A maker of servo drives sells its drives to builders of packaging machines, feeders and small machine tools, and wants a matching motor under its own name. Its customers need a directly coupled AC servo motor with a built-in holding brake and encoder. It must fit machines already drilled for the 130 mm servo frame, hold a vertical load when power fails, and run all day without a fan.

The motor bolts to a machine wall whose inner side is dry; everything behind the flange may be splashed and hosed. Cables arrive from one side and end in the customers' existing plugs. The maker is a motor works with general machining, presswork, winding and assembly, and the usual suppliers of castings, forgings, profiles, mouldings, powder metal, springs, magnets and electronics.

| Need | Target or limit |
|---|---|
| Volume | 20,000 a year |
| Continuous output | 1 kW at 2,000 rpm (4.77 N m), air up to 40 °C |
| Peak torque; top speed | 14.3 N m; 3,000 rpm |
| Supply | 220 V servo drive; 24 V DC for the brake |
| Shaft load | 490 N radial at mid-length of the usable shaft, 98 N axial |
| Holding torque, power off | At least 10 N m |
| Position feedback | 17 bits a turn, serial; rotor angle known at switch-on |
| Mounting | 130 mm square flange, spigot 110 h7 x 6 mm, four M8 bolts on a 145 mm circle |
| Shaft | 22 h6, 47 mm usable, tip 55 mm ahead of the mounting face, key 8 x 7 x 36 mm |
| Connectors | Two MS3102 receptacles, shell size 20, facing the same side |
| Length behind mounting face | At most 205 mm |
| Axis to connector rim | At most 125 mm |
| Mass | At most 9.5 kg |
| Protection | IP65 behind the flange, plugs fitted |

**Design reasoning**

Stations below are millimetres behind the mounting face.

**1. What the ratings ask for**

- Rated torque is 1,000 W / 209.4 rad/s = 4.77 N m. Peak torque is three times that.
- The 490 N side load acts 31.5 mm ahead of the mounting face, at mid-length of the usable shaft.
- The brake works without power, so springs must close it and current must open it.
- Stator, brake and encoder share 205 mm, so axial length drives the layout.

**2. Short coil ends, to leave room for the brake**

I wind one coil on each of twelve teeth. A distributed winding would stand out about 20 mm at each end, against 8 mm here. That adds up to 24 mm to a 183.5 mm body, which has only 21.5 mm to spare.

- The stack is 50 mm long with a 74 mm bore. Rated shear on the bore is 4.77 / (π/2 x 0.074² x 0.05) = 11 kPa, modest for a fanless motor.
- Ten poles with twelve teeth give 60 cogging steps a turn, 6° apart. Two magnet rows offset by 3° therefore oppose each other's main cogging.
- Each coil has 70 turns of 0.71 mm wire. Two coils in series make a path, with two paths a phase: 2.8 A / 0.396 mm² = 7.1 A/mm² at 5.6 A.
- I estimate 31 mV of phase voltage per rpm. Torque at 5.6 A is then 3 x 62 V x 5.6 A / 209.4 = 5.0 N m. At 3,000 rpm the induced line voltage is 161 V, inside a 220 V drive's reach.
- The magnets measure 72 mm across and an aramid band brings the rotor to 72.6 mm, so the running gap is 0.7 mm. At 3,000 rpm an 11 g magnet pulls outward with 0.011 x 314² x 0.034 = 37 N.

**3. A cross-shaped body that lets the bolts in**

The M8 heads need room behind the flange. A full 130 mm square body would cover them. A plain round one of 130 mm leaves about 4 mm over the stator, too little for M6 threads. A cross with 86 mm arms gives both bolt room and screw corners.

The section is constant, so it is extruded in 6063. A die-cast barrel would need draft: 1° over 112.5 mm is 2 mm a side, all to be bored away.

The stator is shrunk in by 0.2 mm. Aluminium outgrows steel by 0.0014 mm/K on this diameter. The loosest parts start with 0.12 mm and let go after 86 K, near 105 °C. A set screw in a notch clocks the stack.

**4. Bearings and shaft under 490 N**

The front 6206 is centred at station 8, the rear 6204 at 129.

- Front reaction: 490 x 160.5 / 121 = 650 N. Rear: 160 N.
- With 98 N axial load and 90 N preload, the front bearing's equivalent load is about 780 N. At a usual 19.5 kN rating, fatigue life exceeds 100,000 h at 2,000 rpm. The grease's life is still to be worked out.
- Bending where the 22 mm shaft meets its collar: 490 x 23.5 / 1,045 mm³ = 11 MPa. With 7 MPa of peak torsion and a notch factor of 3 that makes 49 MPa, against a bending fatigue strength of about 250 MPa for C45.

The front bearing takes axial load both ways. Its outer ring stands 0.2 mm proud, so the screwed retainer clamps it. The rear ring floats against a wave washer, and an O-ring in its seat resists creep.

**5. A brake that slips over the rear bearing**

The brake sits between stator and rear shield. Six springs press an armature on a friction disc, and the disc on a counterplate.

- Two faces at 37 mm mean radius hold 2 x 0.3 x 642 N x 0.037 = 14.3 N m at the lining's least friction.
- A single face would need at least 900 N of spring for 10 N m. I estimate the hot coil's pull at 1,130 N, so that leaves too little margin for wear.
- Spacers set the gap: 9.2 − 5 − 4 = 0.2 mm.
- Only the toothed hub sits on the shaft. Every other brake bore is wider than the 47 mm rear bearing, so the rest of the brake goes on with the rear shield.

**6. An encoder that ignores the shaft's growth**

Seventeen bits are 2,048 lines with 64 steps each. The mask stands only 0.2 mm from the disc. With the disc straight on the motor shaft, 60 K of warming would change that gap by half, since the aluminium frame outgrows the shaft by 147 x 11.4e-6 x 60 = 0.10 mm. So the encoder has its own two preloaded bearings on a hub, drawn onto a 1:10 taper. A flat leaf spring stops its body from turning. A commutation track gives the rotor angle at switch-on. The chips that interpolate, store the zero and send serial data aren't in the model yet; the encoder board needs them.

**7. Leads and water**

- O-rings of 1.5 mm cord in 1.15 mm of depth are squeezed 23% at the three joints between housing, shields and encoder cover. Flat gaskets seal box, lead cover and receptacle flanges.
- Phase leads run from a ring-shaped link board through a window into the power box, with a loop for soldering.
- The earth lead has the most slack, so it pulls tight last.
- The brake coil's own leads run inside the wall to the power receptacle, without a joint. A plug and socket at the brake would be rated to 105 °C, beside a coil that I reckon at 120 °C; the leads' ETFE stands 150 °C. The window under the lead cover shows whether they lie straight. Five encoder wires end in a latching plug.

**Making 20,000 a year**

- Die-cast A380, then machined: both shields, encoder cover, power box. They need draft, even walls and stock on machined faces.
- Stamped: laminations, balance rings, retainer, lead cover, leaf spring. Armature and counterplate are blanked, then ground flat.
- Turned: shaft, brake body, encoder body and hub.
- Moulded: tooth insulators and friction disc. Sintered: brake hub. Headed: spacers. Coiled: brake springs.
- Die-cut: box gasket and label. Etched: both boards.
- Bought: bearings, magnets, receptacles, code disc, optics, seals, keys, circlips and screws.

**Assembly**

1. Line and wind the stator, solder the link board, impregnate and test.
2. Heat the housing to 170 °C and drop the stator in from the front.
3. Build and balance the rotor. Add brake hub, bearings and front shield, then guide it in.
4. Build the brake and screw it to the rear shield. Lay its leads out through the window under the power box while the rear is open. Turn the shaft until the hub's teeth enter the disc, close the housing and draw the leads tight.
5. Draw the encoder onto its taper, screw down the leaf spring, plug in and fit the cover.
6. Check through the rear window that the brake's leads lie straight. Connect the earth, fit gasket, box and lead cover, cut the brake's leads to length and solder the power receptacle.
7. Teach the commutation zero.

For service the encoder cover comes off with four screws, and an M5 screw in place of the M4 pushes the encoder off its taper.

**Check against the brief**

The encoder's missing chips, the unsealed receptacles and the buyer's answers hold up the release. So does one trial named under the trade-offs: the brake's leads must stay clear of the friction disc.

| Target | Verdict |
|---|---|
| 20,000 a year | Not costed; the processes suit this volume |
| 1 kW continuous at 40 °C | 5.0 N m estimated; winding temperature to be tested |
| Peak 14.3 N m | To be tested; estimate 14.6 N m at 16.8 A |
| 3,000 rpm | To be tested; 161 V estimated |
| 220 V and 24 V supplies | To be tested; the brake's release when hot is the critical case |
| 490 N and 98 N | Met; 49 of 250 MPa in the shaft, over 100,000 h of fatigue life at the front bearing |
| Holding 10 N m | Met, 14.3 N m at a friction of 0.3, and 10 N m down to 0.21 |
| 17 bits, angle at switch-on | Not shown until the board has its chips, then to be tested; 2,048 lines x 64 steps, with a commutation track |
| Mounting, shaft, connectors | Mounting met: 130 mm flange, 110 h7 x 6, 145 mm circle. Shaft open: the 1 mm flare at its collar leaves 46 of 47 mm clear; unless the buyer confirms chamfered hubs, it must become an undercut. Connectors open: two of size 20 face one side, but the buyer must confirm inserts 20-18 and 20-29 and their pin order |
| Length 205 mm | Met, 183.5 mm |
| Axis to rim 125 mm | Met, 110.8 mm |
| Mass 9.5 kg | Met, 8.4 kg |
| IP65 behind the flange | Not shown; MS3102A isn't a sealed class, so the receptacles must be potted or of a sealed one, then tested |

**Trade-offs and open points**

- The shaft passes a 0.8 mm gap without a lip seal, so the motor doesn't suit an oil-filled or wet machine side.
- There is no temperature sensor; the drive must limit overload. The slot film is only class B. The drive's limit has to be set from the winding's temperature test, so that the film stays below its 130 °C.
- With the loosest parts, the housing's grip on the stator ends near 105 °C. If the housing gets that hot at full load, the shrink fit must be tighter.
- I estimate that the brake opens up to a 0.35 mm gap. From the widest new gap of 0.24 mm that leaves 0.11 mm for wear, so it is for holding, not for routine stops. How many power-failure stops it allows is to be worked out.
- The brake coil's 120 °C is only reckoned. The temperature there must be measured.
- The brake's leads cross the 4 mm gap between armature and counterplate, 14 mm outside the friction disc. They are drawn tight, but a trial must show that their slack stays clear of the disc.
- The brake's leads have no plug, so they must be unsoldered at the power receptacle before the rear shield comes off.

design.py (build123d, millimetres) builds the pieces and their assembly, and ends with product, the parts list, where each made piece names the folder of its shop programs. Its other words: bodies: what moves as one, the first standing still; joins: how the copies of a body hold; joints: a tree, each at 0 in the pose drawn; after: joints that move first; stops: copies that meet at the end of a range; springs: their two ends; cables: drawn only; order: each copy with the way it comes from, and how far; show: about six seconds of the product at work; stands: false if it is held, hung or bolted down; mounted: what a wall, door or bench holds; in_place: wound, tied or threaded where it sits; carries: the load of its use; yearly: how many are made in a year; spec: the ratings, loads, sizes and flows of such a product; drives: what moves each axis; tools: tool points with their payload; tolerances: datums, sizes and fits that matter, by piece. Part 1 of 3:

FILE: design.py
"""1 kW AC servo motor with 130 mm flange, holding brake and 17-bit optical encoder."""

import math
from functools import cache

from build123d import *


# Round pieces are built about their z axis, which points to the motor's rear; their +y points to the receptacles.
# A name that ends in _AT is a station: the distance behind the mounting face.

# Mounting face and shaft end of the 130 mm servo frame: spigot 110 h7, bolt circle 145, shaft 22 h6
FRAME = 130
FLANGE_T = 11.5
FLANGE_CORNER_R, FLANGE_EDGE_R = 15, 1.2
BOLT_CIRCLE, BOLT_HOLE = 145, 9
SPIGOT_D, SPIGOT_H = 110, 6
SHAFT_D, SHAFT_OUT, SHAFT_USABLE = 22, 55, 47
KEY = (36, 8, 7)  # length, width, height; DIN 6885 AB, on the side away from the receptacles
KEYWAY_DEPTH = 4

# Stations of the outside
HOUSING_AT, REAR_SHIELD_AT, COVER_AT, END_AT = 18, 130.5, 141, 183.5
BOX_AT, ENCODER_RECEPTACLE_AT, LABEL_AT = 75, 164, 35.7

# Castings, seals and screws
STOCK = 0.6  # on faces that are machined
DRAFT_OUT, DRAFT_IN, DRAFT_DEEP, DRAFT_PIN = 1.2, 3, 1.5, 2
CORD, SEAL_GROOVE_W, SEAL_GROOVE_DEPTH = 1.5, 2, 1.15  # O-rings
GASKET_T, GASKET_SQUEEZED = 0.5, 0.4
REGISTER_PLAY, PILOT_PLAY = 0.02, 0.08  # of the shields, which carry the bearings, and of the encoder cover
ARM_CORE = [(55, 18.5), (62.3, 18.5), (60, 40), (40, 40)]  # cored rooms in the shields' arms, covered by the housing
PITCH = {2: 0.4, 3: 0.5, 4: 0.7, 6: 1}
CLEARANCE = {2: 2.4, 3: 3.4, 4: 4.5, 6: 6.6}
COUNTERSINK = {2: 4.5, 4: 9}
LOCK_WASHER = {3: (5.6, 1), 4: (7, 1.2), 6: (9.9, 1.6)}  # DIN 7980: outside, thickness

# Housing: a cross whose corners leave room for the mounting bolts
ARM_W, ARM_CORNER_R, RELIEF_D, RELIEF_CORNER_R = 86, 3.5, 130, 1.5
GROOVES, GROOVE_W, GROOVE_FLOOR, GROOVE_DEPTH = (28.6, 33.9), 4.2, 1.4, 3.6  # their middles, from the middle of each face; their flanks lean
HOUSING_L = REAR_SHIELD_AT - HOUSING_AT
BODY_SCREW = (57, 37)  # M6; the other three follow at quarter turns
BODY_THREAD = 18
FRONT_BORE_D, STATOR_SEAT_D, REAR_BORE_D = 124, 122, 120
REGISTER_H = 5.5
SEAT_DEPTH = GASKET_SQUEEZED  # milled seat of the box gasket
WINDOW_AT, WINDOW = 87.5, (12, 20)  # for the phase leads
BRAKE_WINDOW_AT, BRAKE_WINDOW = 111.5, (19, 8)  # shows how the brake's leads lie; they stay inside the wall, so the gasket is backed all round both windows

# Front shield
FRONT_FACE = [(0, -5), (28, -5, 0.6), (29, -3.3, 0.8), (33, -3.3, 0.6), (34.2, -1, 0.8), (43, -1, 0.8), (44.3, -3.3, 0.6), (49.5, -3.3, 0.8), (51, -SPIGOT_H)]  # radius, station, round
BODY_SCREW_BORE = (11.8, 8)
FRONT_HUB_D, FRONT_FLOOR_AT, FRONT_RIM_D, FRONT_POCKET_D = 71, 3, 117, 119.4
FRONT_RIBS, RIB_T, BOSS_D = 8, 2.6, 7.4
FLANGE_CORE, FLANGE_CORE_SIZE = (60.5, 48.6), (4, 8.6, 5.5)  # width, length, depth; they keep the flange's back from being a lump
SHAFT_HOLE_D, CIRCLIP_ROOM = 30.6, (46, 2.2)

# Rear shield
REAR_SHIELD_T, EAR_T, EAR_FROM, EAR_R = COVER_AT - REAR_SHIELD_AT, 7.5, (50.5, 28), 6
REAR_EDGE_R = 1.5
REAR_WALL, REAR_HUB_D, REAR_HOLE_D, REAR_POCKET_D = 3.5, 55, 22, 114.6
PILOT_D, PILOT_IN_D, PILOT_H = 66, 59, 5.5  # centres the encoder cover

# Encoder cover
COVER_H, COVER_D, COVER_WALL = END_AT - COVER_AT, 72, 2.6
FIN_D, FIN_T, FIN_STEP, FINS = 78, 3.8, 15, 19
PAD_W, PAD_Y = 40.4, 50
PAD_CORE_H, COVER_PORT, MS_BOSS_D = 4.2, 32.6, 7.2
COVER_SCREW_R, COVER_SCREW_ANGLES, COVER_EAR_D, COVER_EAR_T = 44, (30, 150, 210, 330), 10, 4.5

# Power box and lead cover: x runs to the motor's rear, z away from its axis
BOX_FOOT, BOX_FOOT_T = (43, 52, 5), 2.4  # length, width, corner
BOX_BODY, BOX_H, BOX_TOP_T = (41, 41, 4), 23.6, 3
BOX_ROOM, BOX_BOSS_H = (35.6, 34.6, 3), 10
BOX_SCREWS = (25, 46.6)
SCALLOP_D, GUSSET = 8.4, (11, 3.4, 4.6)  # width, reach, height
LEAD_COVER, LEAD_COVER_T = (32, 22, 1.5), 3
LEAD_COVER_SCREWS = [(x, y) for x in (-12.4, 4.5) for y in (-7.5, 7.5)] + [(12.4, 0)]  # the front pair lies behind the box
LEAD_COVER_THREAD, LEAD_COVER_DRILL = 3.2, 3.8  # blind, so that no water passes the gasket
LEAD_COVER_AT = BOX_AT + BOX_FOOT[0] / 2 + LEAD_COVER[0] / 2 + 0.1
EARTH_SCREW, STATOR_SCREW = (3, 12.8), (-13, 0)  # from the middle of the box
GASKET_LIP, LUG_ROOM = 1, 9  # the gasket's edge stands over the window's, and clear of the earth lug
LABEL, LABEL_T = (29, 51, 1.5), 0.15

# Receptacles: MIL-DTL-5015, MS3102 shell size 20, thread 1 1/4-18 UNEF
MS_FLANGE, MS_FLANGE_T, MS_HOLES = 38.1, 3, 29.4
MS_THREAD_D, MS_THREAD_PITCH, MS_BORE, MS_H = 31.75, 1.41, 27.2, 21.8
MS_REAR_D, MS_REAR_L, MS_PANEL_HOLE = 27, 7, 28.5
MS_INSERT_D, MS_INSERT_TOP, MS_CUP_END = 24, 3, -11
POWER_PINS = {"F": (0, 6.7), "I": (0, 0), "B": (0, -6.7), "E": (-5.7, -4.6), "D": (-5.7, 0), "C": (-5.7, 4.6), "G": (5.7, 4.6), "A": (5.7, 0), "H": (5.7, -4.6)}
LARGE_PINS = "FIB"
PIN_16, PIN_12 = (1.6, 15), (2.4, 19.3)  # contact sizes 16 and 12: diameter, tip
ENCODER_PINS = {name: (9.2, 30 * k) for k, name in enumerate("ABCDEFGHJKLM")} | {name: (4.4, 60 * k) for k, name in enumerate("RNPTS", 1)}  # radius, angle

# Bearings: bore, outside, width, and the diameters at which their rings part
FRONT_BEARING, REAR_BEARING, ENCODER_BEARING = (30, 62, 16, 40.2), (20, 47, 14, 28.6), (15, 24, 5, 17.9)  # 6206, 6204, 6802
REAR_BEARING_AT = 122
SEAT_GRIP, SMALL_SEAT_GRIP = 0.007, 0.005  # the middle of k5
WAVE_WASHER, WAVE_WASHER_H, SHIM = (46.6, 39.2, 0.6), 2.2, (46.9, 37, 0.3)  # outside, inside, sheet
BEARING_NIP = 0.2  # the front outer ring stands proud of its seat, so the retainer's ears spring and clamp it even at its least width of 15.88
CREEP_GROOVE_DEPTH = 1.25  # an O-ring in the rear seat keeps the floating ring from creeping round
RETAINER_D, RETAINER_BORE, RETAINER_T, RETAINER_SCREW_R = 72, 56, 2, 41
# DIN 471 circlips by shaft: thickness, lug, back, hole, lug width, groove, gap
CIRCLIPS = {15: (1, 3.6, 2.2, 1.7, 3.4, 14.3, 3.3), 20: (1.2, 4, 2.6, 2, 4, 19, 3.6), 25: (1.2, 4.4, 3, 2, 4, 23.9, 4.2), 30: (1.5, 5, 3.5, 2, 4, 28.6, 4.2)}
CIRCLIP_PLAY = 0.1

# Stator: twelve teeth, one coil on each
STACK_AT, STACK_L, SHEET_T = 31, 50, 0.5
SHEETS = round(STACK_L / SHEET_T)
STATOR_SHRINK, STATOR_BORE = 0.2, 74  # the housing outgrows the stack by 0.0014 a kelvin: it grips up to 150 C, and with the loosest parts up to 105 C
STATOR_NOTCH, SET_SCREW_L = 3.3, 5  # the notch runs on a set screw's tip, which clocks the stack as it drops in
TEETH, TOOTH_W, SHOE_W, SHOE_X, YOKE_X = 12, 13, 16.4, 38.5, 53.5
LINER_T, LINER_PLAY, LINER_CUFF = 0.25, 0.03, 2.5  # one film lines each slot, and stands out at both ends by the creepage of IEC 60664-1 for 250 V
FLAP_GAP, FLAP_TO = 0.65, 52  # its two flaps fold in between the coils: from the slot's middle, and from the axis
CAP_H, CAP_WALL, CHEEK_H, CHEEK_T = 3.7, 1.5, 8.5, 1.45
PEG_X, PEG_HOLE, PEG_PLAY, PEG_L = 56.8, 3, 0.1, 3  # behind each tooth, where the yoke carries least flux
COIL_ENDS, COIL_PLAY = (6.4, 8), 0.05  # height over the stack, at the shoe and at the yoke
TURNS, WIRE_D = 70, 0.71
COIL_GAP, TAIL = 1, (50.3, 4)  # half the winding needle's lane between two coils; where the wire's ends rise
LINK_BOARD, LINK_T = (111, 77), 1.6
LINK_AT = STACK_AT + STACK_L + CHEEK_H
LINK_TAB, LEAD_PAD_Y, LEAD_PAD_STEP = (17, 58.6), 56, 5.6
TAIL_HOLE, LEAD_HOLE = 1, 1.6

# Rotor: ten poles in two rows
CORE_D, CORE_BORE, CORE_SHRINK = 64, 36, 0.07
POLES, SKEW = 10, 3
CORE_HOLE_D, CORE_HOLE_R, CORE_RIB = 9, 24.5, (1.2, 0.7)
MAGNET_T, MAGNET_EDGE, MAGNET_ARC, MAGNET_GLUE = 4, 1.3, 33.4, 0.03
BAND_T = 0.3
BALANCE_D, BALANCE_T, BALANCE_HOLE_D, BALANCE_HOLE_R = 68, 3, 4, 27

# Brake: closed by springs, opened by its coil
BRAKE_D, BRAKE_BORE, BRAKE_L, BRAKE_PLAY = 110, 56, 20, 0.08
BRAKE_SEAT_AT, BRAKE_GAP = 128.5, 0.2  # spacers, armature and disc hold the gap within 0.04
ARMATURE_T, DISC_T, COUNTERPLATE_T = 5, 4, 4
PLATE_D, ARMATURE_BORE, COUNTERPLATE_BORE = 110, 57, 60
BRAKE_AT = BRAKE_SEAT_AT - BRAKE_L
ARMATURE_AT = BRAKE_AT - BRAKE_GAP - ARMATURE_T
DISC_AT = ARMATURE_AT - DISC_T
COUNTERPLATE_AT = DISC_AT - COUNTERPLATE_T
COIL_GROOVE, COIL_SUNK = (69, 89, 15), 0.5  # inside, outside, depth
BRAKE_SCREW_R, BRAKE_SCREW_BORE = 49.5, (8, 7)
MOUNT_ANGLES, SPACER_ANGLES = (0, 120, 240), (60, 180, 300)
SPRING_ANGLES = [a + side * 15 for a in SPACER_ANGLES for side in (-1, 1)]
SPACER_D, SPACER_L, NOTCH_W = 8, BRAKE_AT - DISC_AT, 8.2
SPRING_D, SPRING_WIRE, SPRING_COILS, SPRING_FREE, SPRING_POCKET = 7.2, 1.3, 7, 19.5, (7.5, 14)
SPRING_L = SPRING_POCKET[1] + BRAKE_GAP
BRAKE_LEAD_AT, BRAKE_LEAD_HOLE, BRAKE_LEAD_STEP = 115, 4.5, 2
SLEEVE = (4.45, 3.5, 10.3)  # outside, bore, length
DISC_D, DISC_DRAFT, DISC_STOCK, DISC_LEAD = 88, 1, 0.2, 0.6
HUB_AT, HUB_L, HUB_BORE, HUB_TEETH_L, HUB_BOSS_D = 94, 16, 25, 11, 38
SPLINE_TEETH, SPLINE_ROOT, SPLINE_TIP, SPLINE_PLAY, SPLINE_LEAD = 18, 50, 55, 0.12, 1
HUB_KEY, HUB_KEYWAY = (14, 6, 6), (3.5, 2.8)  # DIN 6885 A; depth in the shaft and in the hub

# Shaft but for its end and collar
COLLAR_D, COLLAR_TO = 29, -4
SHOULDER_D, ROTOR_STOP_D, NECK_D, STUB_D = 36, 40, 32, 14
TAPER_D, TAPER_AT, TAPER_L, TAPER = 9.1, 145, 12, 0.1  # the encoder's 1:10 taper
HUB_PLAY, TAPER_GRIP, KEY_GRIP = 0.02, 0.02, 0.03  # the keyways are P9

# Encoder
LEAF_AT, LEAF_T, LEAF_RING, LEAF_SCREW_R, LEAF_EAR_R = COVER_AT + PILOT_H, 0.3, (51, 47), 16.5, 28.5
ENCODER_AT = LEAF_AT + LEAF_T
ENCODER_D, ENCODER_H, ENCODER_NOSE = 50, 16.4, (41, 1.5)
ENCODER_LIP, ENCODER_ROOM_D = (22, 0.8), 38  # the lip lies behind the bearings; the circlip stands free ahead of the nose
PRELOAD_WASHER, PRELOAD_WASHER_H = (23.6, 21, 0.3), 1.2  # between the outer rings: outside, inside, sheet
ENCODER_BEARINGS = [ENCODER_AT, ENCODER_AT + ENCODER_BEARING[2] + PRELOAD_WASHER_H]
ENCODER_LIP_AT = ENCODER_BEARINGS[1] + ENCODER_BEARING[2]
ENCODER_HUB_AT, ENCODER_HUB_L, ENCODER_FLANGE_D = 144.5, 18, 24
JACK_THREAD = 5  # the M4 screw passes through it; an M5 screw in its place pushes the hub off the taper
CODE_DISC_AT, CODE_DISC_D, CODE_DISC_T, TRACK_R, LED_ANGLE = 160.4, 36, 1, 15.5, 225
BOARD_AT, BOARD_T, BOARD_HOLE = ENCODER_AT + ENCODER_H, 1.6, 9
BOARD_SCREW_R, BOARD_SCREW_ANGLES = 22, (30, 150, 270)
SENSOR, MASK_T = (4, 0.9), 0.7  # the reticle stands 0.2 over the disc
SOCKET_Y, SOCKET, SOCKET_PITCH, PLUG = -12, (9.5, 4.25, 4.05), 1.25, (7.5, 2.8, 4.9)  # JST GH, five poles
LED_CAN, LED_FLANGE, LED_LEG = (4.7, 3.7, 5), (5.4, 0.3), 1.5  # TO-46: diameter, height, top of the lens; diameter, thickness
LED_BORE, LED_PADS = 4.8, [(-15, -2), (-15, 1)]

BOTTOM = (Align.CENTER, Align.CENTER, Align.MIN)
TOP = (Align.CENTER, Align.CENTER, Align.MAX)


def slope(degrees):
    return math.tan(math.radians(degrees))


def polar(radius, degrees):
    return radius * math.cos(math.radians(degrees)), radius * math.sin(math.radians(degrees))


def ring_of(radius, angles):
    return [polar(radius, a) for a in angles]


def grid(length, width):
    return [(x * length / 2, y * width / 2) for x, y in ((-1, -1), (1, -1), (1, 1), (-1, 1))]


def quarters(x, y):
    return [(x, y), (-y, x), (-x, -y), (y, -x)]


DIAGONALS = (45, 135, 225, 315)
BODY_SCREWS = quarters(*BODY_SCREW)


def rounded_polygon(corners):
    """A third number rounds its corner."""
    with BuildSketch() as shape:
        Polygon(*[corner[:2] for corner in corners], align=None)
        for x, y, *radius in corners:
            if any(radius):
                fillet(shape.vertices().sort_by_distance((x, y, 0))[0], *radius)
    return shape.sketch


def half_section(points):
    """The outline (radius, z) of a round body."""
    return Plane.XZ * rounded_polygon(points)


def holes(places, d, depth, plane=Plane.XY, point=False, cone=0):
    """Holes sunk from a plane against its normal; point: they end in the drill's point; cone: their countersink."""
    mouth = [(cone / 2, 0), (d / 2, (d - cone) / 2)] if cone else [(d / 2, 0)]
    with BuildPart() as hole:
        revolve(half_section([(0, 0), *mouth, (d / 2, -depth), (0, -depth - point * d / 2 * slope(20))]), Axis.Z)
    return [plane * Pos(x, y) * hole.part for x, y in places]


def cored(places, d, depth, plane, round_tip=0.0):
    """What a die's pins form: holes with draft, d across at their far end."""
    with BuildPart() as pin:
        Cone(d / 2, d / 2 + depth * slope(DRAFT_PIN), depth, align=TOP)
        if round_tip:
            fillet(pin.edges().group_by(Axis.Z)[0], round_tip)
    return [plane * Pos(x, y) * pin.part for x, y in places]


def tap_drill_depth(size, thread):
    return thread + 3 * PITCH[size]


def tapped(places, size, thread, plane):
    """Blind tapped holes: the thread at its major diameter, and the tap drill's hole below it."""
    return holes(places, size, thread, plane) + holes(places, size - PITCH[size], tap_drill_depth(size, thread), plane, point=True)


def from_rear(z):
    return Plane.XY.offset(z)


def from_front(z):
    """Seen from the front: x stays, y turns over."""
    return Plane((0, 0, z), x_dir=(1, 0, 0), z_dir=(0, 0, -1))


def turned_over(places):
    return [(x, -y) for x, y in places]


def groove_ring(root, start, end, inward=False):
    mouth = root + (-1.3 if inward else 1.3)
    return half_section([(root, start), (mouth, start), (mouth, end), (root, end)])


def seal_groove(d, z):
    """An O-ring's groove in a register of diameter d, from z on: root radius, from and to."""
    return d / 2 - SEAL_GROOVE_DEPTH, z, z + SEAL_GROOVE_W


# The frame

def cross_outline(grow=0.0):
    """The section that shields and housing share."""
    with BuildSketch() as cross:
        RectangleRounded(FRAME + 2 * grow, ARM_W + 2 * grow, ARM_CORNER_R + grow)
        RectangleRounded(ARM_W + 2 * grow, FRAME + 2 * grow, ARM_CORNER_R + grow)
        Circle(RELIEF_D / 2 + grow - 0.2)
        fillet([v for v in cross.vertices() if abs(math.hypot(v.X, v.Y) - RELIEF_D / 2 - grow + 0.2) < 0.01], RELIEF_CORNER_R)
    return cross.sketch


def drafted(outline, height, angle=DRAFT_IN, round_top=0.0):
    """A core that stands on its outline."""
    with BuildPart() as core:
        extrude(outline, amount=height)
        draft(core.faces().filter_by(Axis.Z, reverse=True), Plane.XY, angle)
        if round_top:
            fillet(core.edges().group_by(Axis.Z)[-1], round_top)
    return core.part


def ribbed_pockets(inside_d, outside_d, ribs, bosses, mouth, floor):
    """The cored rooms between a shield's hub and rim. ribs: angles; bosses: for a screw (angle, from radius, to radius)."""
    with BuildSketch() as rooms:
        Circle(outside_d / 2)
        Circle(inside_d / 2, mode=Mode.SUBTRACT)
        for angle in ribs:
            Rectangle(outside_d, RIB_T, rotation=angle, align=(Align.MIN, Align.CENTER), mode=Mode.SUBTRACT)
        for angle, start, end in bosses:
            with Locations(polar((start + end) / 2, angle)):
                SlotCenterToCenter(end - start, BOSS_D, rotation=angle, mode=Mode.SUBTRACT)
        fillet(rooms.vertices(), 1.6)
    return [(from_rear if floor > mouth else from_front)(mouth) * drafted(room, abs(floor - mouth), DRAFT_DEEP, 0.7) for room in rooms.faces()]


def arm_cores(inside_r, start, short, mouth, floor):
    """The cored rooms in the corners of a shield's arms, from y = start on; beside a screw they end at y = short."""
    hand, rooms = 1 if floor > mouth else -1, []
    for side, end in ((hand, short), (-hand, FRAME)):
        with BuildSketch() as room:
            Polygon(*[(x, side * y) for x, y in ARM_CORE][::side], align=None)
            Rectangle(2 * FRAME, 2 * end, mode=Mode.INTERSECT)
            Rectangle(2 * FRAME, 2 * start, mode=Mode.SUBTRACT)
            Circle(inside_r, mode=Mode.SUBTRACT)
            fillet(room.vertices(), 1.2)
        rooms.append(drafted(room.face(), abs(floor - mouth), DRAFT_DEEP, 0.5))
    return [(from_rear if hand > 0 else from_front)(mouth) * Rot(0, 0, turn) * room for turn in range(0, 360, 90) for room in rooms]


FRONT_SEAT_L = FRONT_BEARING[2]
RETAINER_FACE_AT = FRONT_SEAT_L - BEARING_NIP
FRONT_REGISTER_R, FRONT_REGISTER_TO = (FRONT_BORE_D - REGISTER_PLAY) / 2, HOUSING_AT + REGISTER_H
FRONT_SEAL_AT = HOUSING_AT + 1.5
FRONT_SPIGOT = [(SPIGOT_D / 2 - 0.8, -SPIGOT_H), (SPIGOT_D / 2, 0.8 - SPIGOT_H), (SPIGOT_D / 2, 0)]
FRONT_REGISTER = [(FRONT_REGISTER_R - 0.4, FRONT_REGISTER_TO), (FRONT_REGISTER_R, FRONT_REGISTER_TO - 0.7), (FRONT_REGISTER_R, HOUSING_AT)]
FRONT_BORE = [(FRONT_BEARING[1] / 2 + 0.5, RETAINER_FACE_AT), (FRONT_BEARING[1] / 2, RETAINER_FACE_AT - 0.8), (FRONT_BEARING[1] / 2, 0), (CIRCLIP_ROOM[0] / 2, 0), (CIRCLIP_ROOM[0] / 2, -CIRCLIP_ROOM[1]),
              (SHAFT_HOLE_D / 2, -CIRCLIP_ROOM[1]), (SHAFT_HOLE_D / 2, -SPIGOT_H)]
RETAINER_SCREWS, RETAINER_THREAD = ring_of(RETAINER_SCREW_R, DIAGONALS), 7
BOLTS = ring_of(BOLT_CIRCLE / 2, DIAGONALS)


def counterbore_cores():
    return cored(turned_over(BODY_SCREWS), BODY_SCREW_BORE[0], BODY_SCREW_BORE[1] + STOCK, from_front(-STOCK), round_tip=0.6)


@cache
def front_shield_casting():
    """As it leaves the die, which parts at the mounting face."""
    top, seat, lip = HOUSING_AT + STOCK, RETAINER_FACE_AT + STOCK, FRONT_REGISTER_TO + STOCK
    spigot, register, rim, bore = SPIGOT_D / 2 + STOCK, FRONT_REGISTER_R + STOCK, FRONT_RIM_D / 2 - STOCK, FRONT_BEARING[1] / 2 - STOCK / 2
    with BuildPart() as casting:
        with BuildSketch(Plane.XY.offset(-STOCK)):
            RectangleRounded(FRAME, FRAME, FLANGE_CORNER_R)
        extrude(amount=FLANGE_T + STOCK, taper=DRAFT_OUT)
        fillet(casting.edges().group_by(Axis.Z)[-1], FLANGE_EDGE_R)
        extrude(Pos(0, 0, -STOCK) * cross_outline(), amount=top + STOCK, taper=DRAFT_OUT)
        revolve(half_section([*FRONT_FACE, (spigot - 0.3, -SPIGOT_H), (spigot, -STOCK, 0.6), (spigot + 2, -STOCK), (spigot + 2, 0), (0, 0)]), Axis.Z)
        revolve(half_section([(0, top), (register, top), (register - 0.3, lip), (0, lip)]), Axis.Z)
        revolve(half_section([(0, lip), (rim + 0.4, lip), (rim - 0.1, seat), (bore, seat), (bore - 0.9, -STOCK, 0.6), (0, -STOCK)]), Axis.Z, mode=Mode.SUBTRACT)
        ribs = [(k + 0.5) * 360 / FRONT_RIBS for k in range(FRONT_RIBS)]
        add(ribbed_pockets(FRONT_HUB_D - 1, FRONT_POCKET_D, ribs, [(a, 0, RETAINER_SCREW_R) for a in DIAGONALS], lip, FRONT_FLOOR_AT), mode=Mode.SUBTRACT)
        add(counterbore_cores(), mode=Mode.SUBTRACT)
        add(cored(BODY_SCREWS, CLEARANCE[6] - 2 * STOCK, top - BODY_SCREW_BORE[1], from_rear(top)), mode=Mode.SUBTRACT)
        add(cored(BOLTS, BOLT_HOLE, FLANGE_T + STOCK, from_rear(FLANGE_T)), mode=Mode.SUBTRACT)
        with BuildSketch(mode=Mode.PRIVATE) as corner:
            with Locations(FLANGE_CORE):
                SlotOverall(FLANGE_CORE_SIZE[1], FLANGE_CORE_SIZE[0], rotation=90)
        core = from_front(FLANGE_T) * drafted(corner.face(), FLANGE_CORE_SIZE[2], 2 * DRAFT_IN, 0.8)
        add([Rot(0, 0, turn) * side for turn in range(0, 360, 90) for side in (core, core.mirror(Plane.XZ))], mode=Mode.SUBTRACT)
        add(arm_cores(register + 0.4, 22, 29, top, FRONT_FLOOR_AT + 2), mode=Mode.SUBTRACT)
    return casting.part


def make_front_shield():
    with BuildPart() as shield:
        add(front_shield_casting())
        revolve(half_section([(FRONT_SPIGOT[0][0] - 1, -SPIGOT_H - 1), *FRONT_SPIGOT[1:], (FRAME, 0), (FRAME, -SPIGOT_H - 1)]), Axis.Z, mode=Mode.SUBTRACT)
        revolve(half_section([*FRONT_BORE, (0, -SPIGOT_H), (0, 2 * HOUSING_AT), (FRAME, 2 * HOUSING_AT), (FRAME, HOUSING_AT), *FRONT_REGISTER[::-1],
                              (FRONT_RIM_D / 2, FRONT_REGISTER_TO), (FRONT_RIM_D / 2, RETAINER_FACE_AT)]), Axis.Z, mode=Mode.SUBTRACT)
        revolve(groove_ring(*seal_groove(FRONT_BORE_D, FRONT_SEAL_AT)), Axis.Z, mode=Mode.SUBTRACT)
        add(holes(turned_over(BODY_SCREWS), CLEARANCE[6], HOUSING_AT, from_front(0)), mode=Mode.SUBTRACT)
        add(tapped(RETAINER_SCREWS, 3, RETAINER_THREAD, from_rear(RETAINER_FACE_AT)), mode=Mode.SUBTRACT)
    return shield.part


def housing_outline():
    """The extruded section: each face has two pairs of cooling grooves."""
    flank = [(1, GROOVE_W / 2, 0), (0, GROOVE_W / 2, 0), (-GROOVE_DEPTH, GROOVE_FLOOR / 2, 0.5)]
    groove = rounded_polygon([*flank, *[(x, -y, r) for x, y, r in flank[::-1]]])
    with BuildSketch() as section:
        add(cross_outline())
        for turn in range(0, 360, 90):
            with Locations(Rot(0, 0, turn)):
                with Locations(*[(FRAME / 2, side * at) for at in GROOVES for side in (-1, 1)]):
                    add(groove, mode=Mode.SUBTRACT)
    return section.sketch


STATOR_STOP = STACK_AT + STACK_L - HOUSING_AT
HOUSING_BORE = [(FRONT_BORE_D / 2 + 0.4, 0), (FRONT_BORE_D / 2, 1.1), (FRONT_BORE_D / 2, REGISTER_H + 0.5), (STATOR_SEAT_D / 2, REGISTER_H + 3), (STATOR_SEAT_D / 2, STATOR_STOP),
                (REAR_BORE_D / 2, STATOR_STOP), (REAR_BORE_D / 2, HOUSING_L - 1.1), (REAR_BORE_D / 2 + 0.4, HOUSING_L)]
STATOR_RELIEF = (STATOR_SEAT_D / 2 + 0.2, STATOR_STOP - 1, STATOR_STOP)  # root radius, from, to
# The box's seat, in the box's own x and y
SEAT = Plane((0, FRAME / 2, BOX_AT - HOUSING_AT), x_dir=(0, 0, 1), z_dir=(0, 1, 0))
SEAT_L, SEAT_FROM = 46.5, -23.5
TAIL_SEAT_W, TAIL_SEAT_TO = 24, LEAD_COVER_AT + LEAD_COVER[0] / 2 + 0.5 - BOX_AT
WINDOW_R, SEAT_CORNER_R, BOX_THREAD = 3.5, 3, 5
LEAD_COVER_HOLES = [(LEAD_COVER_AT - BOX_AT + x, y) for x, y in LEAD_COVER_SCREWS]


def make_housing():
    seat_w, floor = 2 * GROOVES[0], SEAT.offset(-SEAT_DEPTH)
    with BuildPart() as housing:
        extrude(housing_outline(), amount=HOUSING_L)
        revolve(half_section([(0, 0), *HOUSING_BORE, (0, HOUSING_L)]), Axis.Z, mode=Mode.SUBTRACT)
        revolve(groove_ring(*STATOR_RELIEF, inward=True), Axis.Z, mode=Mode.SUBTRACT)
        add(holes(BODY_SCREWS, 6 - PITCH[6], HOUSING_L, from_rear(HOUSING_L)), mode=Mode.SUBTRACT)
        add(holes(BODY_SCREWS, 6, BODY_THREAD, from_rear(HOUSING_L)), mode=Mode.SUBTRACT)
        add(holes(turned_over(BODY_SCREWS), 6, BODY_THREAD, from_front(0)), mode=Mode.SUBTRACT)
        with BuildSketch(SEAT):
            with Locations((SEAT_FROM + SEAT_L / 2, 0)):
                Rectangle(SEAT_L, seat_w)
            with Locations((TAIL_SEAT_TO / 2, 0)):
                RectangleRounded(TAIL_SEAT_TO, TAIL_SEAT_W, SEAT_CORNER_R)
        extrude(amount=-SEAT_DEPTH, mode=Mode.SUBTRACT)
        with BuildSketch(SEAT):
            with Locations((WINDOW_AT - BOX_AT, 0)):
                RectangleRounded(*WINDOW, WINDOW_R)
            with Locations((BRAKE_WINDOW_AT - BOX_AT, 0)):
                RectangleRounded(*BRAKE_WINDOW, WINDOW_R)
        extrude(amount=-8, mode=Mode.SUBTRACT)
        add(tapped(grid(*BOX_SCREWS), 3, BOX_THREAD, floor), mode=Mode.SUBTRACT)
        add(holes(LEAD_COVER_HOLES, 2, LEAD_COVER_THREAD, floor) + holes(LEAD_COVER_HOLES, 2 - PITCH[2], LEAD_COVER_DRILL, floor), mode=Mode.SUBTRACT)
        add(holes([EARTH_SCREW], 4, 8, floor) + holes([STATOR_SCREW], 3, 8, floor), mode=Mode.SUBTRACT)
    return housing.part


# The rear shield's own z = 0 is its face against the housing
REAR_REGISTER_R, REAR_SEAL_Z = (REAR_BORE_D - REGISTER_PLAY) / 2, -1.5 - SEAL_GROOVE_W
BRAKE_SEAT_Z, BRAKE_SEAT_R = BRAKE_SEAT_AT - REAR_SHIELD_AT, 45
REAR_HUB_Z = REAR_BEARING_AT - REAR_SHIELD_AT
REAR_FLOOR_Z = REAR_HUB_Z + REAR_BEARING[2] + WAVE_WASHER_H + SHIM[2]
PILOT_R, PILOT_Z, PILOT_SEAL_Z = (PILOT_D - PILOT_PLAY) / 2, REAR_SHIELD_T + PILOT_H, REAR_SHIELD_T + 1.5
COVER_SEAT_R = COVER_SCREW_R + COVER_EAR_D / 2 + 1
REAR_REGISTER = [(REAR_REGISTER_R - 0.4, -REGISTER_H), (REAR_REGISTER_R, 0.7 - REGISTER_H), (REAR_REGISTER_R, 0)]
REAR_BRAKE_SEAT = [(BRAKE_D / 2 + 0.5, -REGISTER_H), (BRAKE_D / 2, 0.5 - REGISTER_H), (BRAKE_D / 2, BRAKE_SEAT_Z), (BRAKE_SEAT_R, BRAKE_SEAT_Z)]
REAR_BORE = [(REAR_BEARING[1] / 2 + 0.5, REAR_HUB_Z), (REAR_BEARING[1] / 2, REAR_HUB_Z + 0.8), (REAR_BEARING[1] / 2, REAR_FLOOR_Z), (REAR_HOLE_D / 2, REAR_FLOOR_Z), (REAR_HOLE_D / 2, REAR_SHIELD_T + 1)]
CREEP_RING_Z = REAR_HUB_Z + REAR_BEARING[2] / 2
CREEP_GROOVE = (REAR_BEARING[1] / 2 + CREEP_GROOVE_DEPTH, CREEP_RING_Z - SEAL_GROOVE_W / 2, CREEP_RING_Z + SEAL_GROOVE_W / 2)  # root radius, from, to
REAR_PILOT = [(PILOT_R - 0.4, PILOT_Z), (PILOT_R, PILOT_Z - 0.7), (PILOT_R, REAR_SHIELD_T)]
BRAKE_MOUNTS, MOUNT_THREAD = ring_of(BRAKE_SCREW_R, MOUNT_ANGLES), 8
COVER_SCREWS, COVER_THREAD = ring_of(COVER_SCREW_R, COVER_SCREW_ANGLES), 7.5
LEAF_EARS, LEAF_THREAD = ring_of(LEAF_EAR_R, (0, 180)), 6.5


def rear_arm_cores():
    return arm_cores(REAR_REGISTER_R + 2, 18, EAR_FROM[1] - 2.2, -STOCK, REAR_SHIELD_T - REAR_WALL)


@cache
def rear_shield_casting():
    """As it leaves the die, which parts at the face against the housing."""
    lip, seat, nose, back = -REGISTER_H - STOCK, BRAKE_SEAT_Z - STOCK, REAR_HUB_Z - STOCK, REAR_SHIELD_T + STOCK
    register, rim, hub, bore = REAR_REGISTER_R + STOCK, BRAKE_D / 2 - STOCK, REAR_HUB_D / 2, REAR_BEARING[1] / 2 - STOCK / 2
    with BuildPart() as casting:
        extrude(Pos(0, 0, -STOCK) * cross_outline(), amount=back, taper=DRAFT_OUT)
        fillet(casting.edges().group_by(Axis.Z)[-1], REAR_EDGE_R)
        with BuildSketch(from_rear(EAR_T)):
            with Locations(*[Rot(0, 0, turn) * Pos(*EAR_FROM) for turn in range(0, 360, 90)]):
                RectangleRounded(30, 30, EAR_R, align=(Align.MIN, Align.MIN))
        extrude(amount=REAR_SHIELD_T, taper=-DRAFT_IN, mode=Mode.SUBTRACT)
        revolve(half_section([(0, nose), (hub - 0.5, nose), (hub, BRAKE_SEAT_Z + 1), (BRAKE_SEAT_R, BRAKE_SEAT_Z + 1), (BRAKE_SEAT_R + 0.5, seat), (rim - 0.1, seat), (rim + 0.2, lip),
                              (register - 0.3, lip), (register, -STOCK, 0.6), (register + 1, -STOCK), (register + 1, 0), (0, 0)]), Axis.Z)
        revolve(half_section([(0, REAR_SHIELD_T), (0, PILOT_Z + STOCK), (PILOT_R + STOCK - 0.3, PILOT_Z + STOCK), (PILOT_R + STOCK, back, 0.6), (COVER_SEAT_R - 0.6, back), (COVER_SEAT_R, REAR_SHIELD_T)]), Axis.Z)
        with BuildSketch(mode=Mode.PRIVATE) as room:
            Circle(PILOT_IN_D / 2)
            with Locations(*LEAF_EARS):
                Circle(BOSS_D / 2 - 0.3, mode=Mode.SUBTRACT)
            fillet([v for v in room.vertices() if abs(v.Y) > 1], 1.5)
        add(from_front(PILOT_Z + STOCK) * drafted(room.face(), PILOT_H + STOCK - 0.2, round_top=0.7), mode=Mode.SUBTRACT)
        revolve(half_section([(0, nose), (bore, nose), (bore - 0.9, REAR_FLOOR_Z - STOCK, 0.6), (0, REAR_FLOOR_Z - STOCK)]), Axis.Z, mode=Mode.SUBTRACT)
        bosses = [(a, BRAKE_SCREW_R - 0.5, BRAKE_SCREW_R) for a in MOUNT_ANGLES] + [(a, COVER_SCREW_R - 0.5, COVER_SCREW_R) for a in COVER_SCREW_ANGLES]
        add(ribbed_pockets(REAR_HUB_D + 0.2, REAR_POCKET_D, (*MOUNT_ANGLES, *COVER_SCREW_ANGLES, 75, 180, 285), bosses, lip, REAR_SHIELD_T - REAR_WALL), mode=Mode.SUBTRACT)
        add(rear_arm_cores(), mode=Mode.SUBTRACT)
    return casting.part


def make_rear_shield():
    with BuildPart() as shield:
        add(rear_shield_casting())
        revolve(half_section([*REAR_REGISTER, (FRAME, 0), (FRAME, -20), (0, -20), (0, REAR_SHIELD_T + 1), *REAR_BORE[::-1], (BRAKE_SEAT_R, REAR_HUB_Z), *REAR_BRAKE_SEAT[::-1]]), Axis.Z, mode=Mode.SUBTRACT)
        revolve(half_section([(0, PILOT_Z), *REAR_PILOT, (FRAME, REAR_SHIELD_T), (FRAME, 30), (0, 30)]), Axis.Z, mode=Mode.SUBTRACT)
        revolve(groove_ring(*seal_groove(REAR_BORE_D, REAR_SEAL_Z)), Axis.Z, mode=Mode.SUBTRACT)
        revolve(groove_ring(*seal_groove(PILOT_D, PILOT_SEAL_Z)), Axis.Z, mode=Mode.SUBTRACT)
        revolve(groove_ring(*CREEP_GROOVE, inward=True), Axis.Z, mode=Mode.SUBTRACT)
        add(holes(BODY_SCREWS, CLEARANCE[6], EAR_T, from_rear(EAR_T)), mode=Mode.SUBTRACT)
        add(tapped(turned_over(BRAKE_MOUNTS), 4, MOUNT_THREAD, from_front(BRAKE_SEAT_Z)), mode=Mode.SUBTRACT)
        add(tapped(COVER_SCREWS, 4, COVER_THREAD, from_rear(REAR_SHIELD_T)), mode=Mode.SUBTRACT)
        add(tapped(LEAF_EARS, 3, LEAF_THREAD, from_rear(PILOT_Z)), mode=Mode.SUBTRACT)
    return shield.part


# The cover's receptacle seat: x runs to the motor's rear, z away from its axis
COVER_PAD = Plane((0, PAD_Y, ENCODER_RECEPTACLE_AT - COVER_AT), x_dir=(0, 0, 1), z_dir=(0, 1, 0))
COVER_BORE_L, COVER_DRAFT, MS_THREAD = PILOT_H + 0.5, 1, 6.5
COVER_BORE = [(PILOT_D / 2 + 0.4, 0), (PILOT_D / 2, 1.1), (PILOT_D / 2, COVER_BORE_L)]
MS_SCREWS = grid(MS_HOLES, MS_HOLES)


@cache
def cover_room():
    """What the die's core forms."""
    mouth, top = PILOT_D / 2 - STOCK / 2, COVER_H - COVER_WALL
    with BuildPart() as room:
        revolve(half_section([(0, -STOCK), (mouth, -STOCK), (mouth - top * slope(1.6), top), (0, top)]), Axis.Z)
        fillet(room.edges().group_by(Axis.Z)[-1], 2)
    return room.part


def cover_pad_core():
    """Keeps the pad's foot from being a lump."""
    with BuildPart() as core:
        with BuildSketch(Plane.XY.offset(-STOCK)):
            Rectangle(PAD_W - 2 * COVER_WALL, PAD_Y - COVER_WALL, align=(Align.CENTER, Align.MIN))
            Circle(PILOT_D / 2 + COVER_WALL, mode=Mode.SUBTRACT)
            fillet(vertices(), 1.5)
        extrude(amount=PAD_CORE_H + STOCK, taper=2 * DRAFT_IN)
        fillet(core.edges().group_by(Axis.Z)[-1], 0.6)
    return core.part


def between_bosses(length, width):
    """The room behind a receptacle, less the bosses for its screws."""
    with BuildSketch() as room:
        Rectangle(length, width)
        with Locations(*MS_SCREWS):
            Circle(MS_BOSS_D / 2, mode=Mode.SUBTRACT)
        fillet(room.vertices(), 1.4)
    return room.face()


@cache
def cover_port():
    """What the die's slide forms: the way to the receptacle."""
    return COVER_PAD * from_front(2).location * drafted(between_bosses(COVER_PORT, COVER_PORT), 30, 1.3)


@cache
def encoder_cover_casting():
    """As it leaves the die, which parts at the foot."""
    with BuildPart() as casting:
        with BuildSketch(Plane.XY.offset(-STOCK)) as body:
            Circle(COVER_D / 2)
            with PolarLocations(FIN_D / 2 - 3, FINS, 90 + 3 * FIN_STEP, FINS * FIN_STEP):
                RectangleRounded(6, FIN_T, 1.3)
            with Locations((0, (PAD_Y + STOCK + 0.7) / 2)):
                RectangleRounded(PAD_W, PAD_Y + STOCK + 0.7, 1.5)
        extrude(amount=COVER_H + STOCK, taper=COVER_DRAFT)
        with BuildSketch(Plane.XY.offset(-STOCK)):
            for angle in COVER_SCREW_ANGLES:
                with Locations(polar(COVER_SCREW_R - 5, angle)):
                    SlotCenterToCenter(10, COVER_EAR_D, rotation=angle)
        extrude(amount=COVER_EAR_T + STOCK, taper=DRAFT_IN)
        add([cover_room(), cover_pad_core()], mode=Mode.SUBTRACT)
        add(cover_port(), mode=Mode.SUBTRACT)
    return casting.part


def make_encoder_cover():
    with BuildPart() as cover:
        add(encoder_cover_casting())
        revolve(half_section([(0, -1), (FRAME, -1), (FRAME, 0), *COVER_BORE, (0, COVER_BORE_L)]), Axis.Z, mode=Mode.SUBTRACT)
        with Locations(COVER_PAD):
            Box(FRAME, FRAME, 5, align=BOTTOM, mode=Mode.SUBTRACT)
        add(holes(COVER_SCREWS, CLEARANCE[4], COVER_EAR_T, from_rear(COVER_EAR_T)), mode=Mode.SUBTRACT)
        add(tapped(MS_SCREWS, 3, MS_THREAD, COVER_PAD), mode=Mode.SUBTRACT)
    return cover.part


@cache
def box_room():
    """What the die's core forms: the room for the leads, less the bosses under the receptacle's screws, and its hole."""
    low = BOX_H - BOX_BOSS_H
    with BuildPart() as room:
        with BuildSketch(Plane.XY.offset(-STOCK)):
            RectangleRounded(*BOX_ROOM)
        extrude(amount=low + STOCK, taper=2.6)
        add(from_rear(low) * drafted(between_bosses(BOX_ROOM[0] - 2, BOX_ROOM[1] - 2), BOX_BOSS_H - BOX_TOP_T, round_top=0.6))
        with Locations((0, 0, BOX_H - BOX_TOP_T)):
            Cone(MS_PANEL_HOLE / 2 + 0.2, MS_PANEL_HOLE / 2 - 0.1, BOX_TOP_T + STOCK, align=BOTTOM)
    return room.part


@cache
def power_box_casting():
    """As it leaves the die, which parts at the foot."""
    wide, reach, high = GUSSET
    wall = BOX_BODY[1] / 2
    with BuildPart() as casting:
        with BuildSketch(Plane.XY.offset(-STOCK)):
            RectangleRounded(*BOX_FOOT)
        extrude(amount=BOX_FOOT_T + STOCK, taper=DRAFT_IN)
        with BuildSketch(Plane.XY.offset(BOX_FOOT_T)) as body:
            RectangleRounded(*BOX_BODY)
            with Locations(*grid(BOX_SCREWS[0], BOX_SCREWS[1] + 1)):
                Circle(SCALLOP_D / 2, mode=Mode.SUBTRACT)  # room for the screws' key
        extrude(amount=BOX_H + STOCK - BOX_FOOT_T, taper=DRAFT_OUT)
        for side in (-1, 1):
            with BuildSketch(Plane.XY.offset(BOX_FOOT_T)):
                with Locations((0, side * (wall + reach / 2 - 1))):
                    Rectangle(wide + 1, reach + 2)
            with BuildSketch(Plane.XY.offset(BOX_FOOT_T + high)):
                with Locations((0, side * (wall - 0.6))):
                    Rectangle(wide, 0.8)
            loft()
        add(box_room(), mode=Mode.SUBTRACT)
    return casting.part


def make_power_box():
    with BuildPart() as box:
        add(power_box_casting())
        Box(FRAME, FRAME, BOX_H, align=BOTTOM, mode=Mode.INTERSECT)
        add(holes(grid(*BOX_SCREWS), CLEARANCE[3], BOX_FOOT_T, from_rear(BOX_FOOT_T)), mode=Mode.SUBTRACT)
        add(tapped(MS_SCREWS, 3, MS_THREAD, from_rear(BOX_H)), mode=Mode.SUBTRACT)
    return box.part


def make_lead_cover():
    with BuildPart() as cover:
        with BuildSketch():
            RectangleRounded(*LEAD_COVER)
        extrude(amount=LEAD_COVER_T)
        add(holes(LEAD_COVER_SCREWS, CLEARANCE[2], LEAD_COVER_T, from_rear(LEAD_COVER_T), cone=COUNTERSINK[2]), mode=Mode.SUBTRACT)
    return cover.part


def make_box_gasket():
    """One gasket under box and lead cover, which also lines the box's floor; the screws pass in open notches."""
    end = LEAD_COVER_AT - BOX_AT + LEAD_COVER[0] / 2
    with BuildPart() as gasket:
        with BuildSketch():
            RectangleRounded(*BOX_FOOT)
            with Locations((end / 2, 0)):
                RectangleRounded(end, LEAD_COVER[1], 3)
            with Locations((WINDOW_AT - BOX_AT, 0)):
                RectangleRounded(*[size - 2 * GASKET_LIP for size in WINDOW], WINDOW_R - GASKET_LIP, mode=Mode.SUBTRACT)
            with Locations((EARTH_SCREW[0] - LUG_L / 2, EARTH_SCREW[1])):
                SlotCenterToCenter(LUG_L, LUG_ROOM, mode=Mode.SUBTRACT)
            with Locations(*[(x, y + math.copysign(3, y)) for x, y in grid(*BOX_SCREWS)]):
                SlotCenterToCenter(6, CLEARANCE[3], rotation=90, mode=Mode.SUBTRACT)
            for x, y in LEAD_COVER_HOLES:
                with Locations((x, y + math.copysign(3, y)) if y else (x + 3, 0)):
                    SlotCenterToCenter(6, 3, rotation=90 if y else 0, mode=Mode.SUBTRACT)
        extrude(amount=GASKET_T)
    return gasket.part


def make_label():
    with BuildPart() as label:
        with BuildSketch():
            RectangleRounded(*LABEL)
        extrude(amount=LABEL_T)
    return label.part


# Receptacles: z = 0 is the back of the flange

def make_receptacle_shell():
    crest, root, neck = MS_THREAD_D / 2, MS_THREAD_D / 2 - 0.7, MS_THREAD_D / 2 - 1
    thread = [point for k in range(10) for z in [MS_FLANGE_T + 2 + k * MS_THREAD_PITCH] for point in ((root, z), (crest, z + 0.55), (crest, z + 0.85))]
    with BuildPart() as shell:
        with BuildSketch():
            RectangleRounded(MS_FLANGE, MS_FLANGE, 3.5)
            with Locations(*MS_SCREWS):
                Circle(1.6, mode=Mode.SUBTRACT)
        extrude(amount=MS_FLANGE_T)
        revolve(half_section([(0, -MS_REAR_L), (MS_REAR_D / 2, -MS_REAR_L), (MS_REAR_D / 2, 1), (crest, 1), (crest, MS_FLANGE_T + 1.2), *thread, (neck, MS_H - 2.5), (neck, MS_H - 0.4), (neck - 0.4, MS_H), (0, MS_H)]), Axis.Z)
        add(holes([(0, 0)], MS_BORE, MS_H - MS_INSERT_TOP, from_rear(MS_H)), mode=Mode.SUBTRACT)
        Cylinder(MS_INSERT_D / 2, 2 * MS_H, mode=Mode.SUBTRACT)
        with Locations((-MS_BORE / 2, 0, MS_INSERT_TOP)):
            Box(2.2, 1.6, MS_H - MS_INSERT_TOP - 2, align=BOTTOM)  # the polarising key
    return shell.part


def contact_layout(power):
    if power:
        return [(place, PIN_12 if name in LARGE_PINS else PIN_16) for name, place in POWER_PINS.items()]
    return [(polar(*place), PIN_16) for place in ENCODER_PINS.values()]


def receptacle_insert(power):
    with BuildPart() as insert:
        with BuildSketch(Plane.XY.offset(-MS_REAR_L)):
            Circle(MS_INSERT_D / 2)
            for place, (d, _) in contact_layout(power):
                with Locations(place):
                    Circle(d / 2, mode=Mode.SUBTRACT)
        extrude(amount=MS_REAR_L + MS_INSERT_TOP)
    return insert.part


def contact(d, tip):
    """A pin with its solder cup."""
    with BuildPart() as pin:
        revolve(half_section([(0, MS_CUP_END), (d / 2 + 0.5, MS_CUP_END), (d / 2 + 0.5, -MS_REAR_L), (d / 2, -MS_REAR_L), (d / 2, tip), (0, tip)]), Axis.Z)
        fillet(pin.edges().group_by(Axis.Z)[-1], 0.45 * d)
    return pin.part


def make_power_insert():
    return receptacle_insert(True)


def make_encoder_insert():
    return receptacle_insert(False)


def make_phase_pin():
    return contact(*PIN_12)


def make_small_pin():
    return contact(*PIN_16)


def make_receptacle_gasket():
    with BuildPart() as gasket:
        with BuildSketch():
            RectangleRounded(MS_FLANGE, MS_FLANGE, 3.5)
            Circle(MS_PANEL_HOLE / 2, mode=Mode.SUBTRACT)
            with Locations(*MS_SCREWS):
                Circle(CLEARANCE[3] / 2, mode=Mode.SUBTRACT)
        extrude(amount=GASKET_T)
    return gasket.part


# Stator

TOOTH_ANGLES = [(k + 0.5) * 360 / TEETH for k in range(TEETH)]  # a slot lies under the box
SLOT_ANGLES = [k * 360 / TEETH for k in range(TEETH)]
SLOT_SLOPE, PEGS = slope(180 / TEETH), ring_of(PEG_X, TOOTH_ANGLES)


def turned(point, degrees):
    (cos, sin), (x, y) = polar(1, degrees), point
    return x * cos - y * sin, x * sin + y * cos


def slot_outline():
    """One slot about +x, from the bore round to the bore: x, y, corner radius."""
    flank = [(STATOR_BORE / 2 - 2, SHOE_W / 2, 0), (SHOE_X, SHOE_W / 2, 0.3), (SHOE_X, TOOTH_W / 2, 0.4), (YOKE_X, TOOTH_W / 2, 0.4)]
    lower = [(*turned((x, y), -180 / TEETH), r) for x, y, r in flank]
    return [*lower, (math.hypot(YOKE_X, YOKE_X * SLOT_SLOPE), 0, 1), *[(x, -y, r) for x, y, r in lower[::-1]]]


NOTCH_FLOOR = FRAME / 2 - SEAT_DEPTH - SET_SCREW_L


def stator_notch():
    return rounded_polygon([(x, NOTCH_FLOOR + 1 + y, 0.4) for x, y in grid(STATOR_NOTCH, 2)])


def make_stator_lamination():
    slot, notch = rounded_polygon(slot_outline()), stator_notch()
    with BuildPart() as lamination:
        with BuildSketch():
            Circle((STATOR_SEAT_D + STATOR_SHRINK) / 2)
            Circle(STATOR_BORE / 2, mode=Mode.SUBTRACT)
            with PolarLocations(0, TEETH):
                add(slot, mode=Mode.SUBTRACT)
            add(notch, mode=Mode.SUBTRACT)
            with Locations(*PEGS):
                Circle(PEG_HOLE / 2, mode=Mode.SUBTRACT)
        extrude(amount=SHEET_T)
    return lamination.part


# Insulator and coil: x runs out along the tooth
LINER_L, COIL_INSET = STACK_L + 2 * LINER_CUFF, LINER_PLAY + LINER_T + COIL_PLAY
COIL_IN, COIL_OUT, COIL_SIDE, COIL_BEND_R = SHOE_X + COIL_INSET, YOKE_X - COIL_INSET, TOOTH_W / 2 + COIL_INSET, CAP_H - LINER_CUFF
FOOT_TO, FOOT_W = PEG_X + PEG_HOLE / 2 + 0.5, 6


def lane_edge(x, inset):
    """The side of a tooth's winding room that faces the next coil."""
    return x * SLOT_SLOPE - (FLAP_GAP + inset) * math.hypot(1, SLOT_SLOPE)

def liner_path(inset):
    """Through the slot about +x, that far from the iron: flap, shoe, tooth and yoke, and back on the other side."""
    shoe, yoke, flank = SHOE_X + inset, YOKE_X - inset, TOOTH_W / 2 + inset
    lower = [(FLAP_TO, -FLAP_GAP - inset), *[turned(corner, -180 / TEETH) for corner in ((shoe, lane_edge(shoe, inset)), (shoe, flank), (yoke, flank))]]
    return [*lower, (math.hypot(yoke, yoke * SLOT_SLOPE), 0), *turned_over(lower[::-1])]


def make_slot_liner():
    """Its flaps are folded in after winding, and part the phases; z = 0 is its front end."""
    outside, inside = ([(*corner, radius * (0 < k < len(path) - 1)) for k, corner in enumerate(path)]
                       for path, radius in ((liner_path(LINER_PLAY), 2 * LINER_T), (liner_path(LINER_PLAY + LINER_T), LINER_T)))
    with BuildPart() as liner:
        extrude(rounded_polygon(outside + inside[::-1]), amount=LINER_L, dir=(0, 0, 1))
    return liner.part


def cap_core():
    with BuildSketch(mode=Mode.PRIVATE) as room:
        with Locations(((SHOE_X + YOKE_X) / 2, 0)):
            RectangleRounded(YOKE_X - SHOE_X - CAP_WALL, TOOTH_W - 2 * CAP_WALL, 1)
    return drafted(room.face(), CAP_H - CAP_WALL, round_top=0.5)


def make_tooth_insulator():
    """It lies on the tooth's end at z = 0, between the cuffs of two liners, and carries the coil's end between its cheeks."""
    with BuildPart() as insulator:
        with BuildSketch(Plane.YZ.offset(SHOE_X - CHEEK_T / 2)) as cap:
            Trapezoid(TOOTH_W, CAP_H, 89, align=(Align.CENTER, Align.MIN))
            fillet(cap.vertices().group_by(Axis.Y)[-1], COIL_BEND_R - 0.2)
        extrude(amount=YOKE_X - SHOE_X + CHEEK_T)
        with BuildSketch():
            for x in (SHOE_X - CHEEK_T, YOKE_X):
                with Locations((x, 0)):
                    Rectangle(CHEEK_T, 2 * (x * SLOT_SLOPE - COIL_GAP), align=(Align.MIN, Align.CENTER))
        extrude(amount=CHEEK_H, taper=1)
        with BuildSketch():
            with Locations((FOOT_TO, 0)):
                Rectangle(FOOT_TO - YOKE_X - CHEEK_T / 2, FOOT_W, align=(Align.MAX, Align.CENTER))
        extrude(amount=CAP_WALL, taper=1)
        with Locations((PEG_X, 0)):
            Cylinder((PEG_HOLE - PEG_PLAY) / 2, PEG_L, align=TOP)
        chamfer(insulator.edges().group_by(Axis.Z)[0], 0.4)
        add(cap_core(), mode=Mode.SUBTRACT)
    return insulator.part


def make_coil():
    """z = 0 is the middle of the stack."""
    with BuildPart() as coil:
        for x, end in zip((COIL_IN, COIL_OUT), COIL_ENDS):
            with BuildSketch(Plane.YZ.offset(x)):
                RectangleRounded(2 * lane_edge(x, COIL_INSET), STACK_L + 2 * end, end - LINER_CUFF)
        loft()
        with BuildSketch(Plane.YZ.offset(SHOE_X)):
            RectangleRounded(2 * COIL_SIDE, STACK_L + 2 * CAP_H + 0.04, COIL_BEND_R)
        extrude(amount=YOKE_X - SHOE_X, mode=Mode.SUBTRACT)
        with Locations(*[(TAIL[0], side * TAIL[1], STACK_L / 2 + CAP_H + 1) for side in (-1, 1)]):
            Cylinder(WIRE_D / 2, CHEEK_H + LINK_T - CAP_H, align=BOTTOM)
    return coil.part


COIL_PADS = [[turned((TAIL[0], side * TAIL[1]), angle) for side in (-1, 1)] for angle in TOOTH_ANGLES]
LEAD_PADS = {phase: (k * LEAD_PAD_STEP, LEAD_PAD_Y) for k, phase in zip((1, 0, -1), "UVW")}


def link_board_outline():
    with BuildSketch() as outline:
        Circle(LINK_BOARD[0] / 2)
        with Locations((0, LINK_TAB[1] / 2)):
            RectangleRounded(*LINK_TAB, 1.5)
        fillet([v for v in outline.vertices() if v.Y > 0 and abs(math.hypot(v.X, v.Y) - LINK_BOARD[0] / 2) < 0.01], 1)
        Circle(LINK_BOARD[1] / 2, mode=Mode.SUBTRACT)
    return outline.sketch


def make_link_board():
    with BuildPart() as board:
        extrude(link_board_outline(), amount=LINK_T)
        add(holes([pad for pads in COIL_PADS for pad in pads], TAIL_HOLE, LINK_T, from_rear(LINK_T)), mode=Mode.SUBTRACT)
        add(holes(LEAD_PADS.values(), LEAD_HOLE, LINK_T, from_rear(LINK_T)), mode=Mode.SUBTRACT)
    return board.part


# Rotor

POLE_ANGLES = [k * 360 / POLES for k in range(POLES)]
MAGNET_L = STACK_L / 2 - 0.1
ROTOR_D = CORE_D + 2 * MAGNET_T


def make_rotor_lamination():
    with BuildPart() as lamination:
        with BuildSketch():
            Circle(CORE_D / 2)
            with PolarLocations(CORE_D / 2, POLES, 180 / POLES):
                RectangleRounded(2 * CORE_RIB[1], CORE_RIB[0], 0.3)  # ribs place the magnets
            Circle(CORE_BORE / 2, mode=Mode.SUBTRACT)
            with PolarLocations(CORE_HOLE_R, POLES):
                Circle(CORE_HOLE_D / 2, mode=Mode.SUBTRACT)
        extrude(amount=SHEET_T)
    return lamination.part


def make_magnet():
    seat, half = CORE_D / 2 + MAGNET_GLUE, MAGNET_ARC / 2
    with BuildPart() as magnet:
        with BuildSketch():
            with BuildLine():
                inner = ThreePointArc(polar(seat, -half), (seat, 0), polar(seat, half))
                outer = ThreePointArc(polar(seat + MAGNET_EDGE, half), (ROTOR_D / 2, 0), polar(seat + MAGNET_EDGE, -half))
                Line(inner @ 1, outer @ 0)
                Line(outer @ 1, inner @ 0)
            make_face()
        extrude(amount=MAGNET_L, dir=(0, 0, 1))
    return magnet.part


def make_magnet_band():
    return tube(ROTOR_D + 2 * BAND_T, ROTOR_D, STACK_L - 1)


def make_balance_ring():
    with BuildPart() as ring:
        add(tube(BALANCE_D, CORE_BORE, BALANCE_T))
        with PolarLocations(BALANCE_HOLE_R, POLES):
            Hole(BALANCE_HOLE_D / 2)  # for balancing putty
    return ring.part


def circlip_groove(d, z):
    """Root radius, from and to."""
    return CIRCLIPS[d][5] / 2, z, z + CIRCLIPS[d][0] + CIRCLIP_PLAY


CORE_SEAT_R, HUB_SEAT_R = (CORE_BORE + CORE_SHRINK) / 2, (HUB_BORE - HUB_PLAY) / 2
ROTOR_STOP_AT, CORE_SEAT_TO = STACK_AT - BALANCE_T, STACK_AT + STACK_L + BALANCE_T + 0.5
REAR_SEAT_TO, SHAFT_END_AT = REAR_BEARING_AT + REAR_BEARING[2] + 3, TAPER_AT + TAPER_L
COLLAR_AT, FRONT_SEAT_R, REAR_SEAT_R = SHAFT_USABLE - SHAFT_OUT, (FRONT_BEARING[0] + SEAT_GRIP) / 2, (REAR_BEARING[0] + SEAT_GRIP) / 2
SHAFT_TAPER = [(TAPER_D / 2, TAPER_AT), ((TAPER_D - TAPER * (TAPER_L - 0.4)) / 2, SHAFT_END_AT - 0.4)]
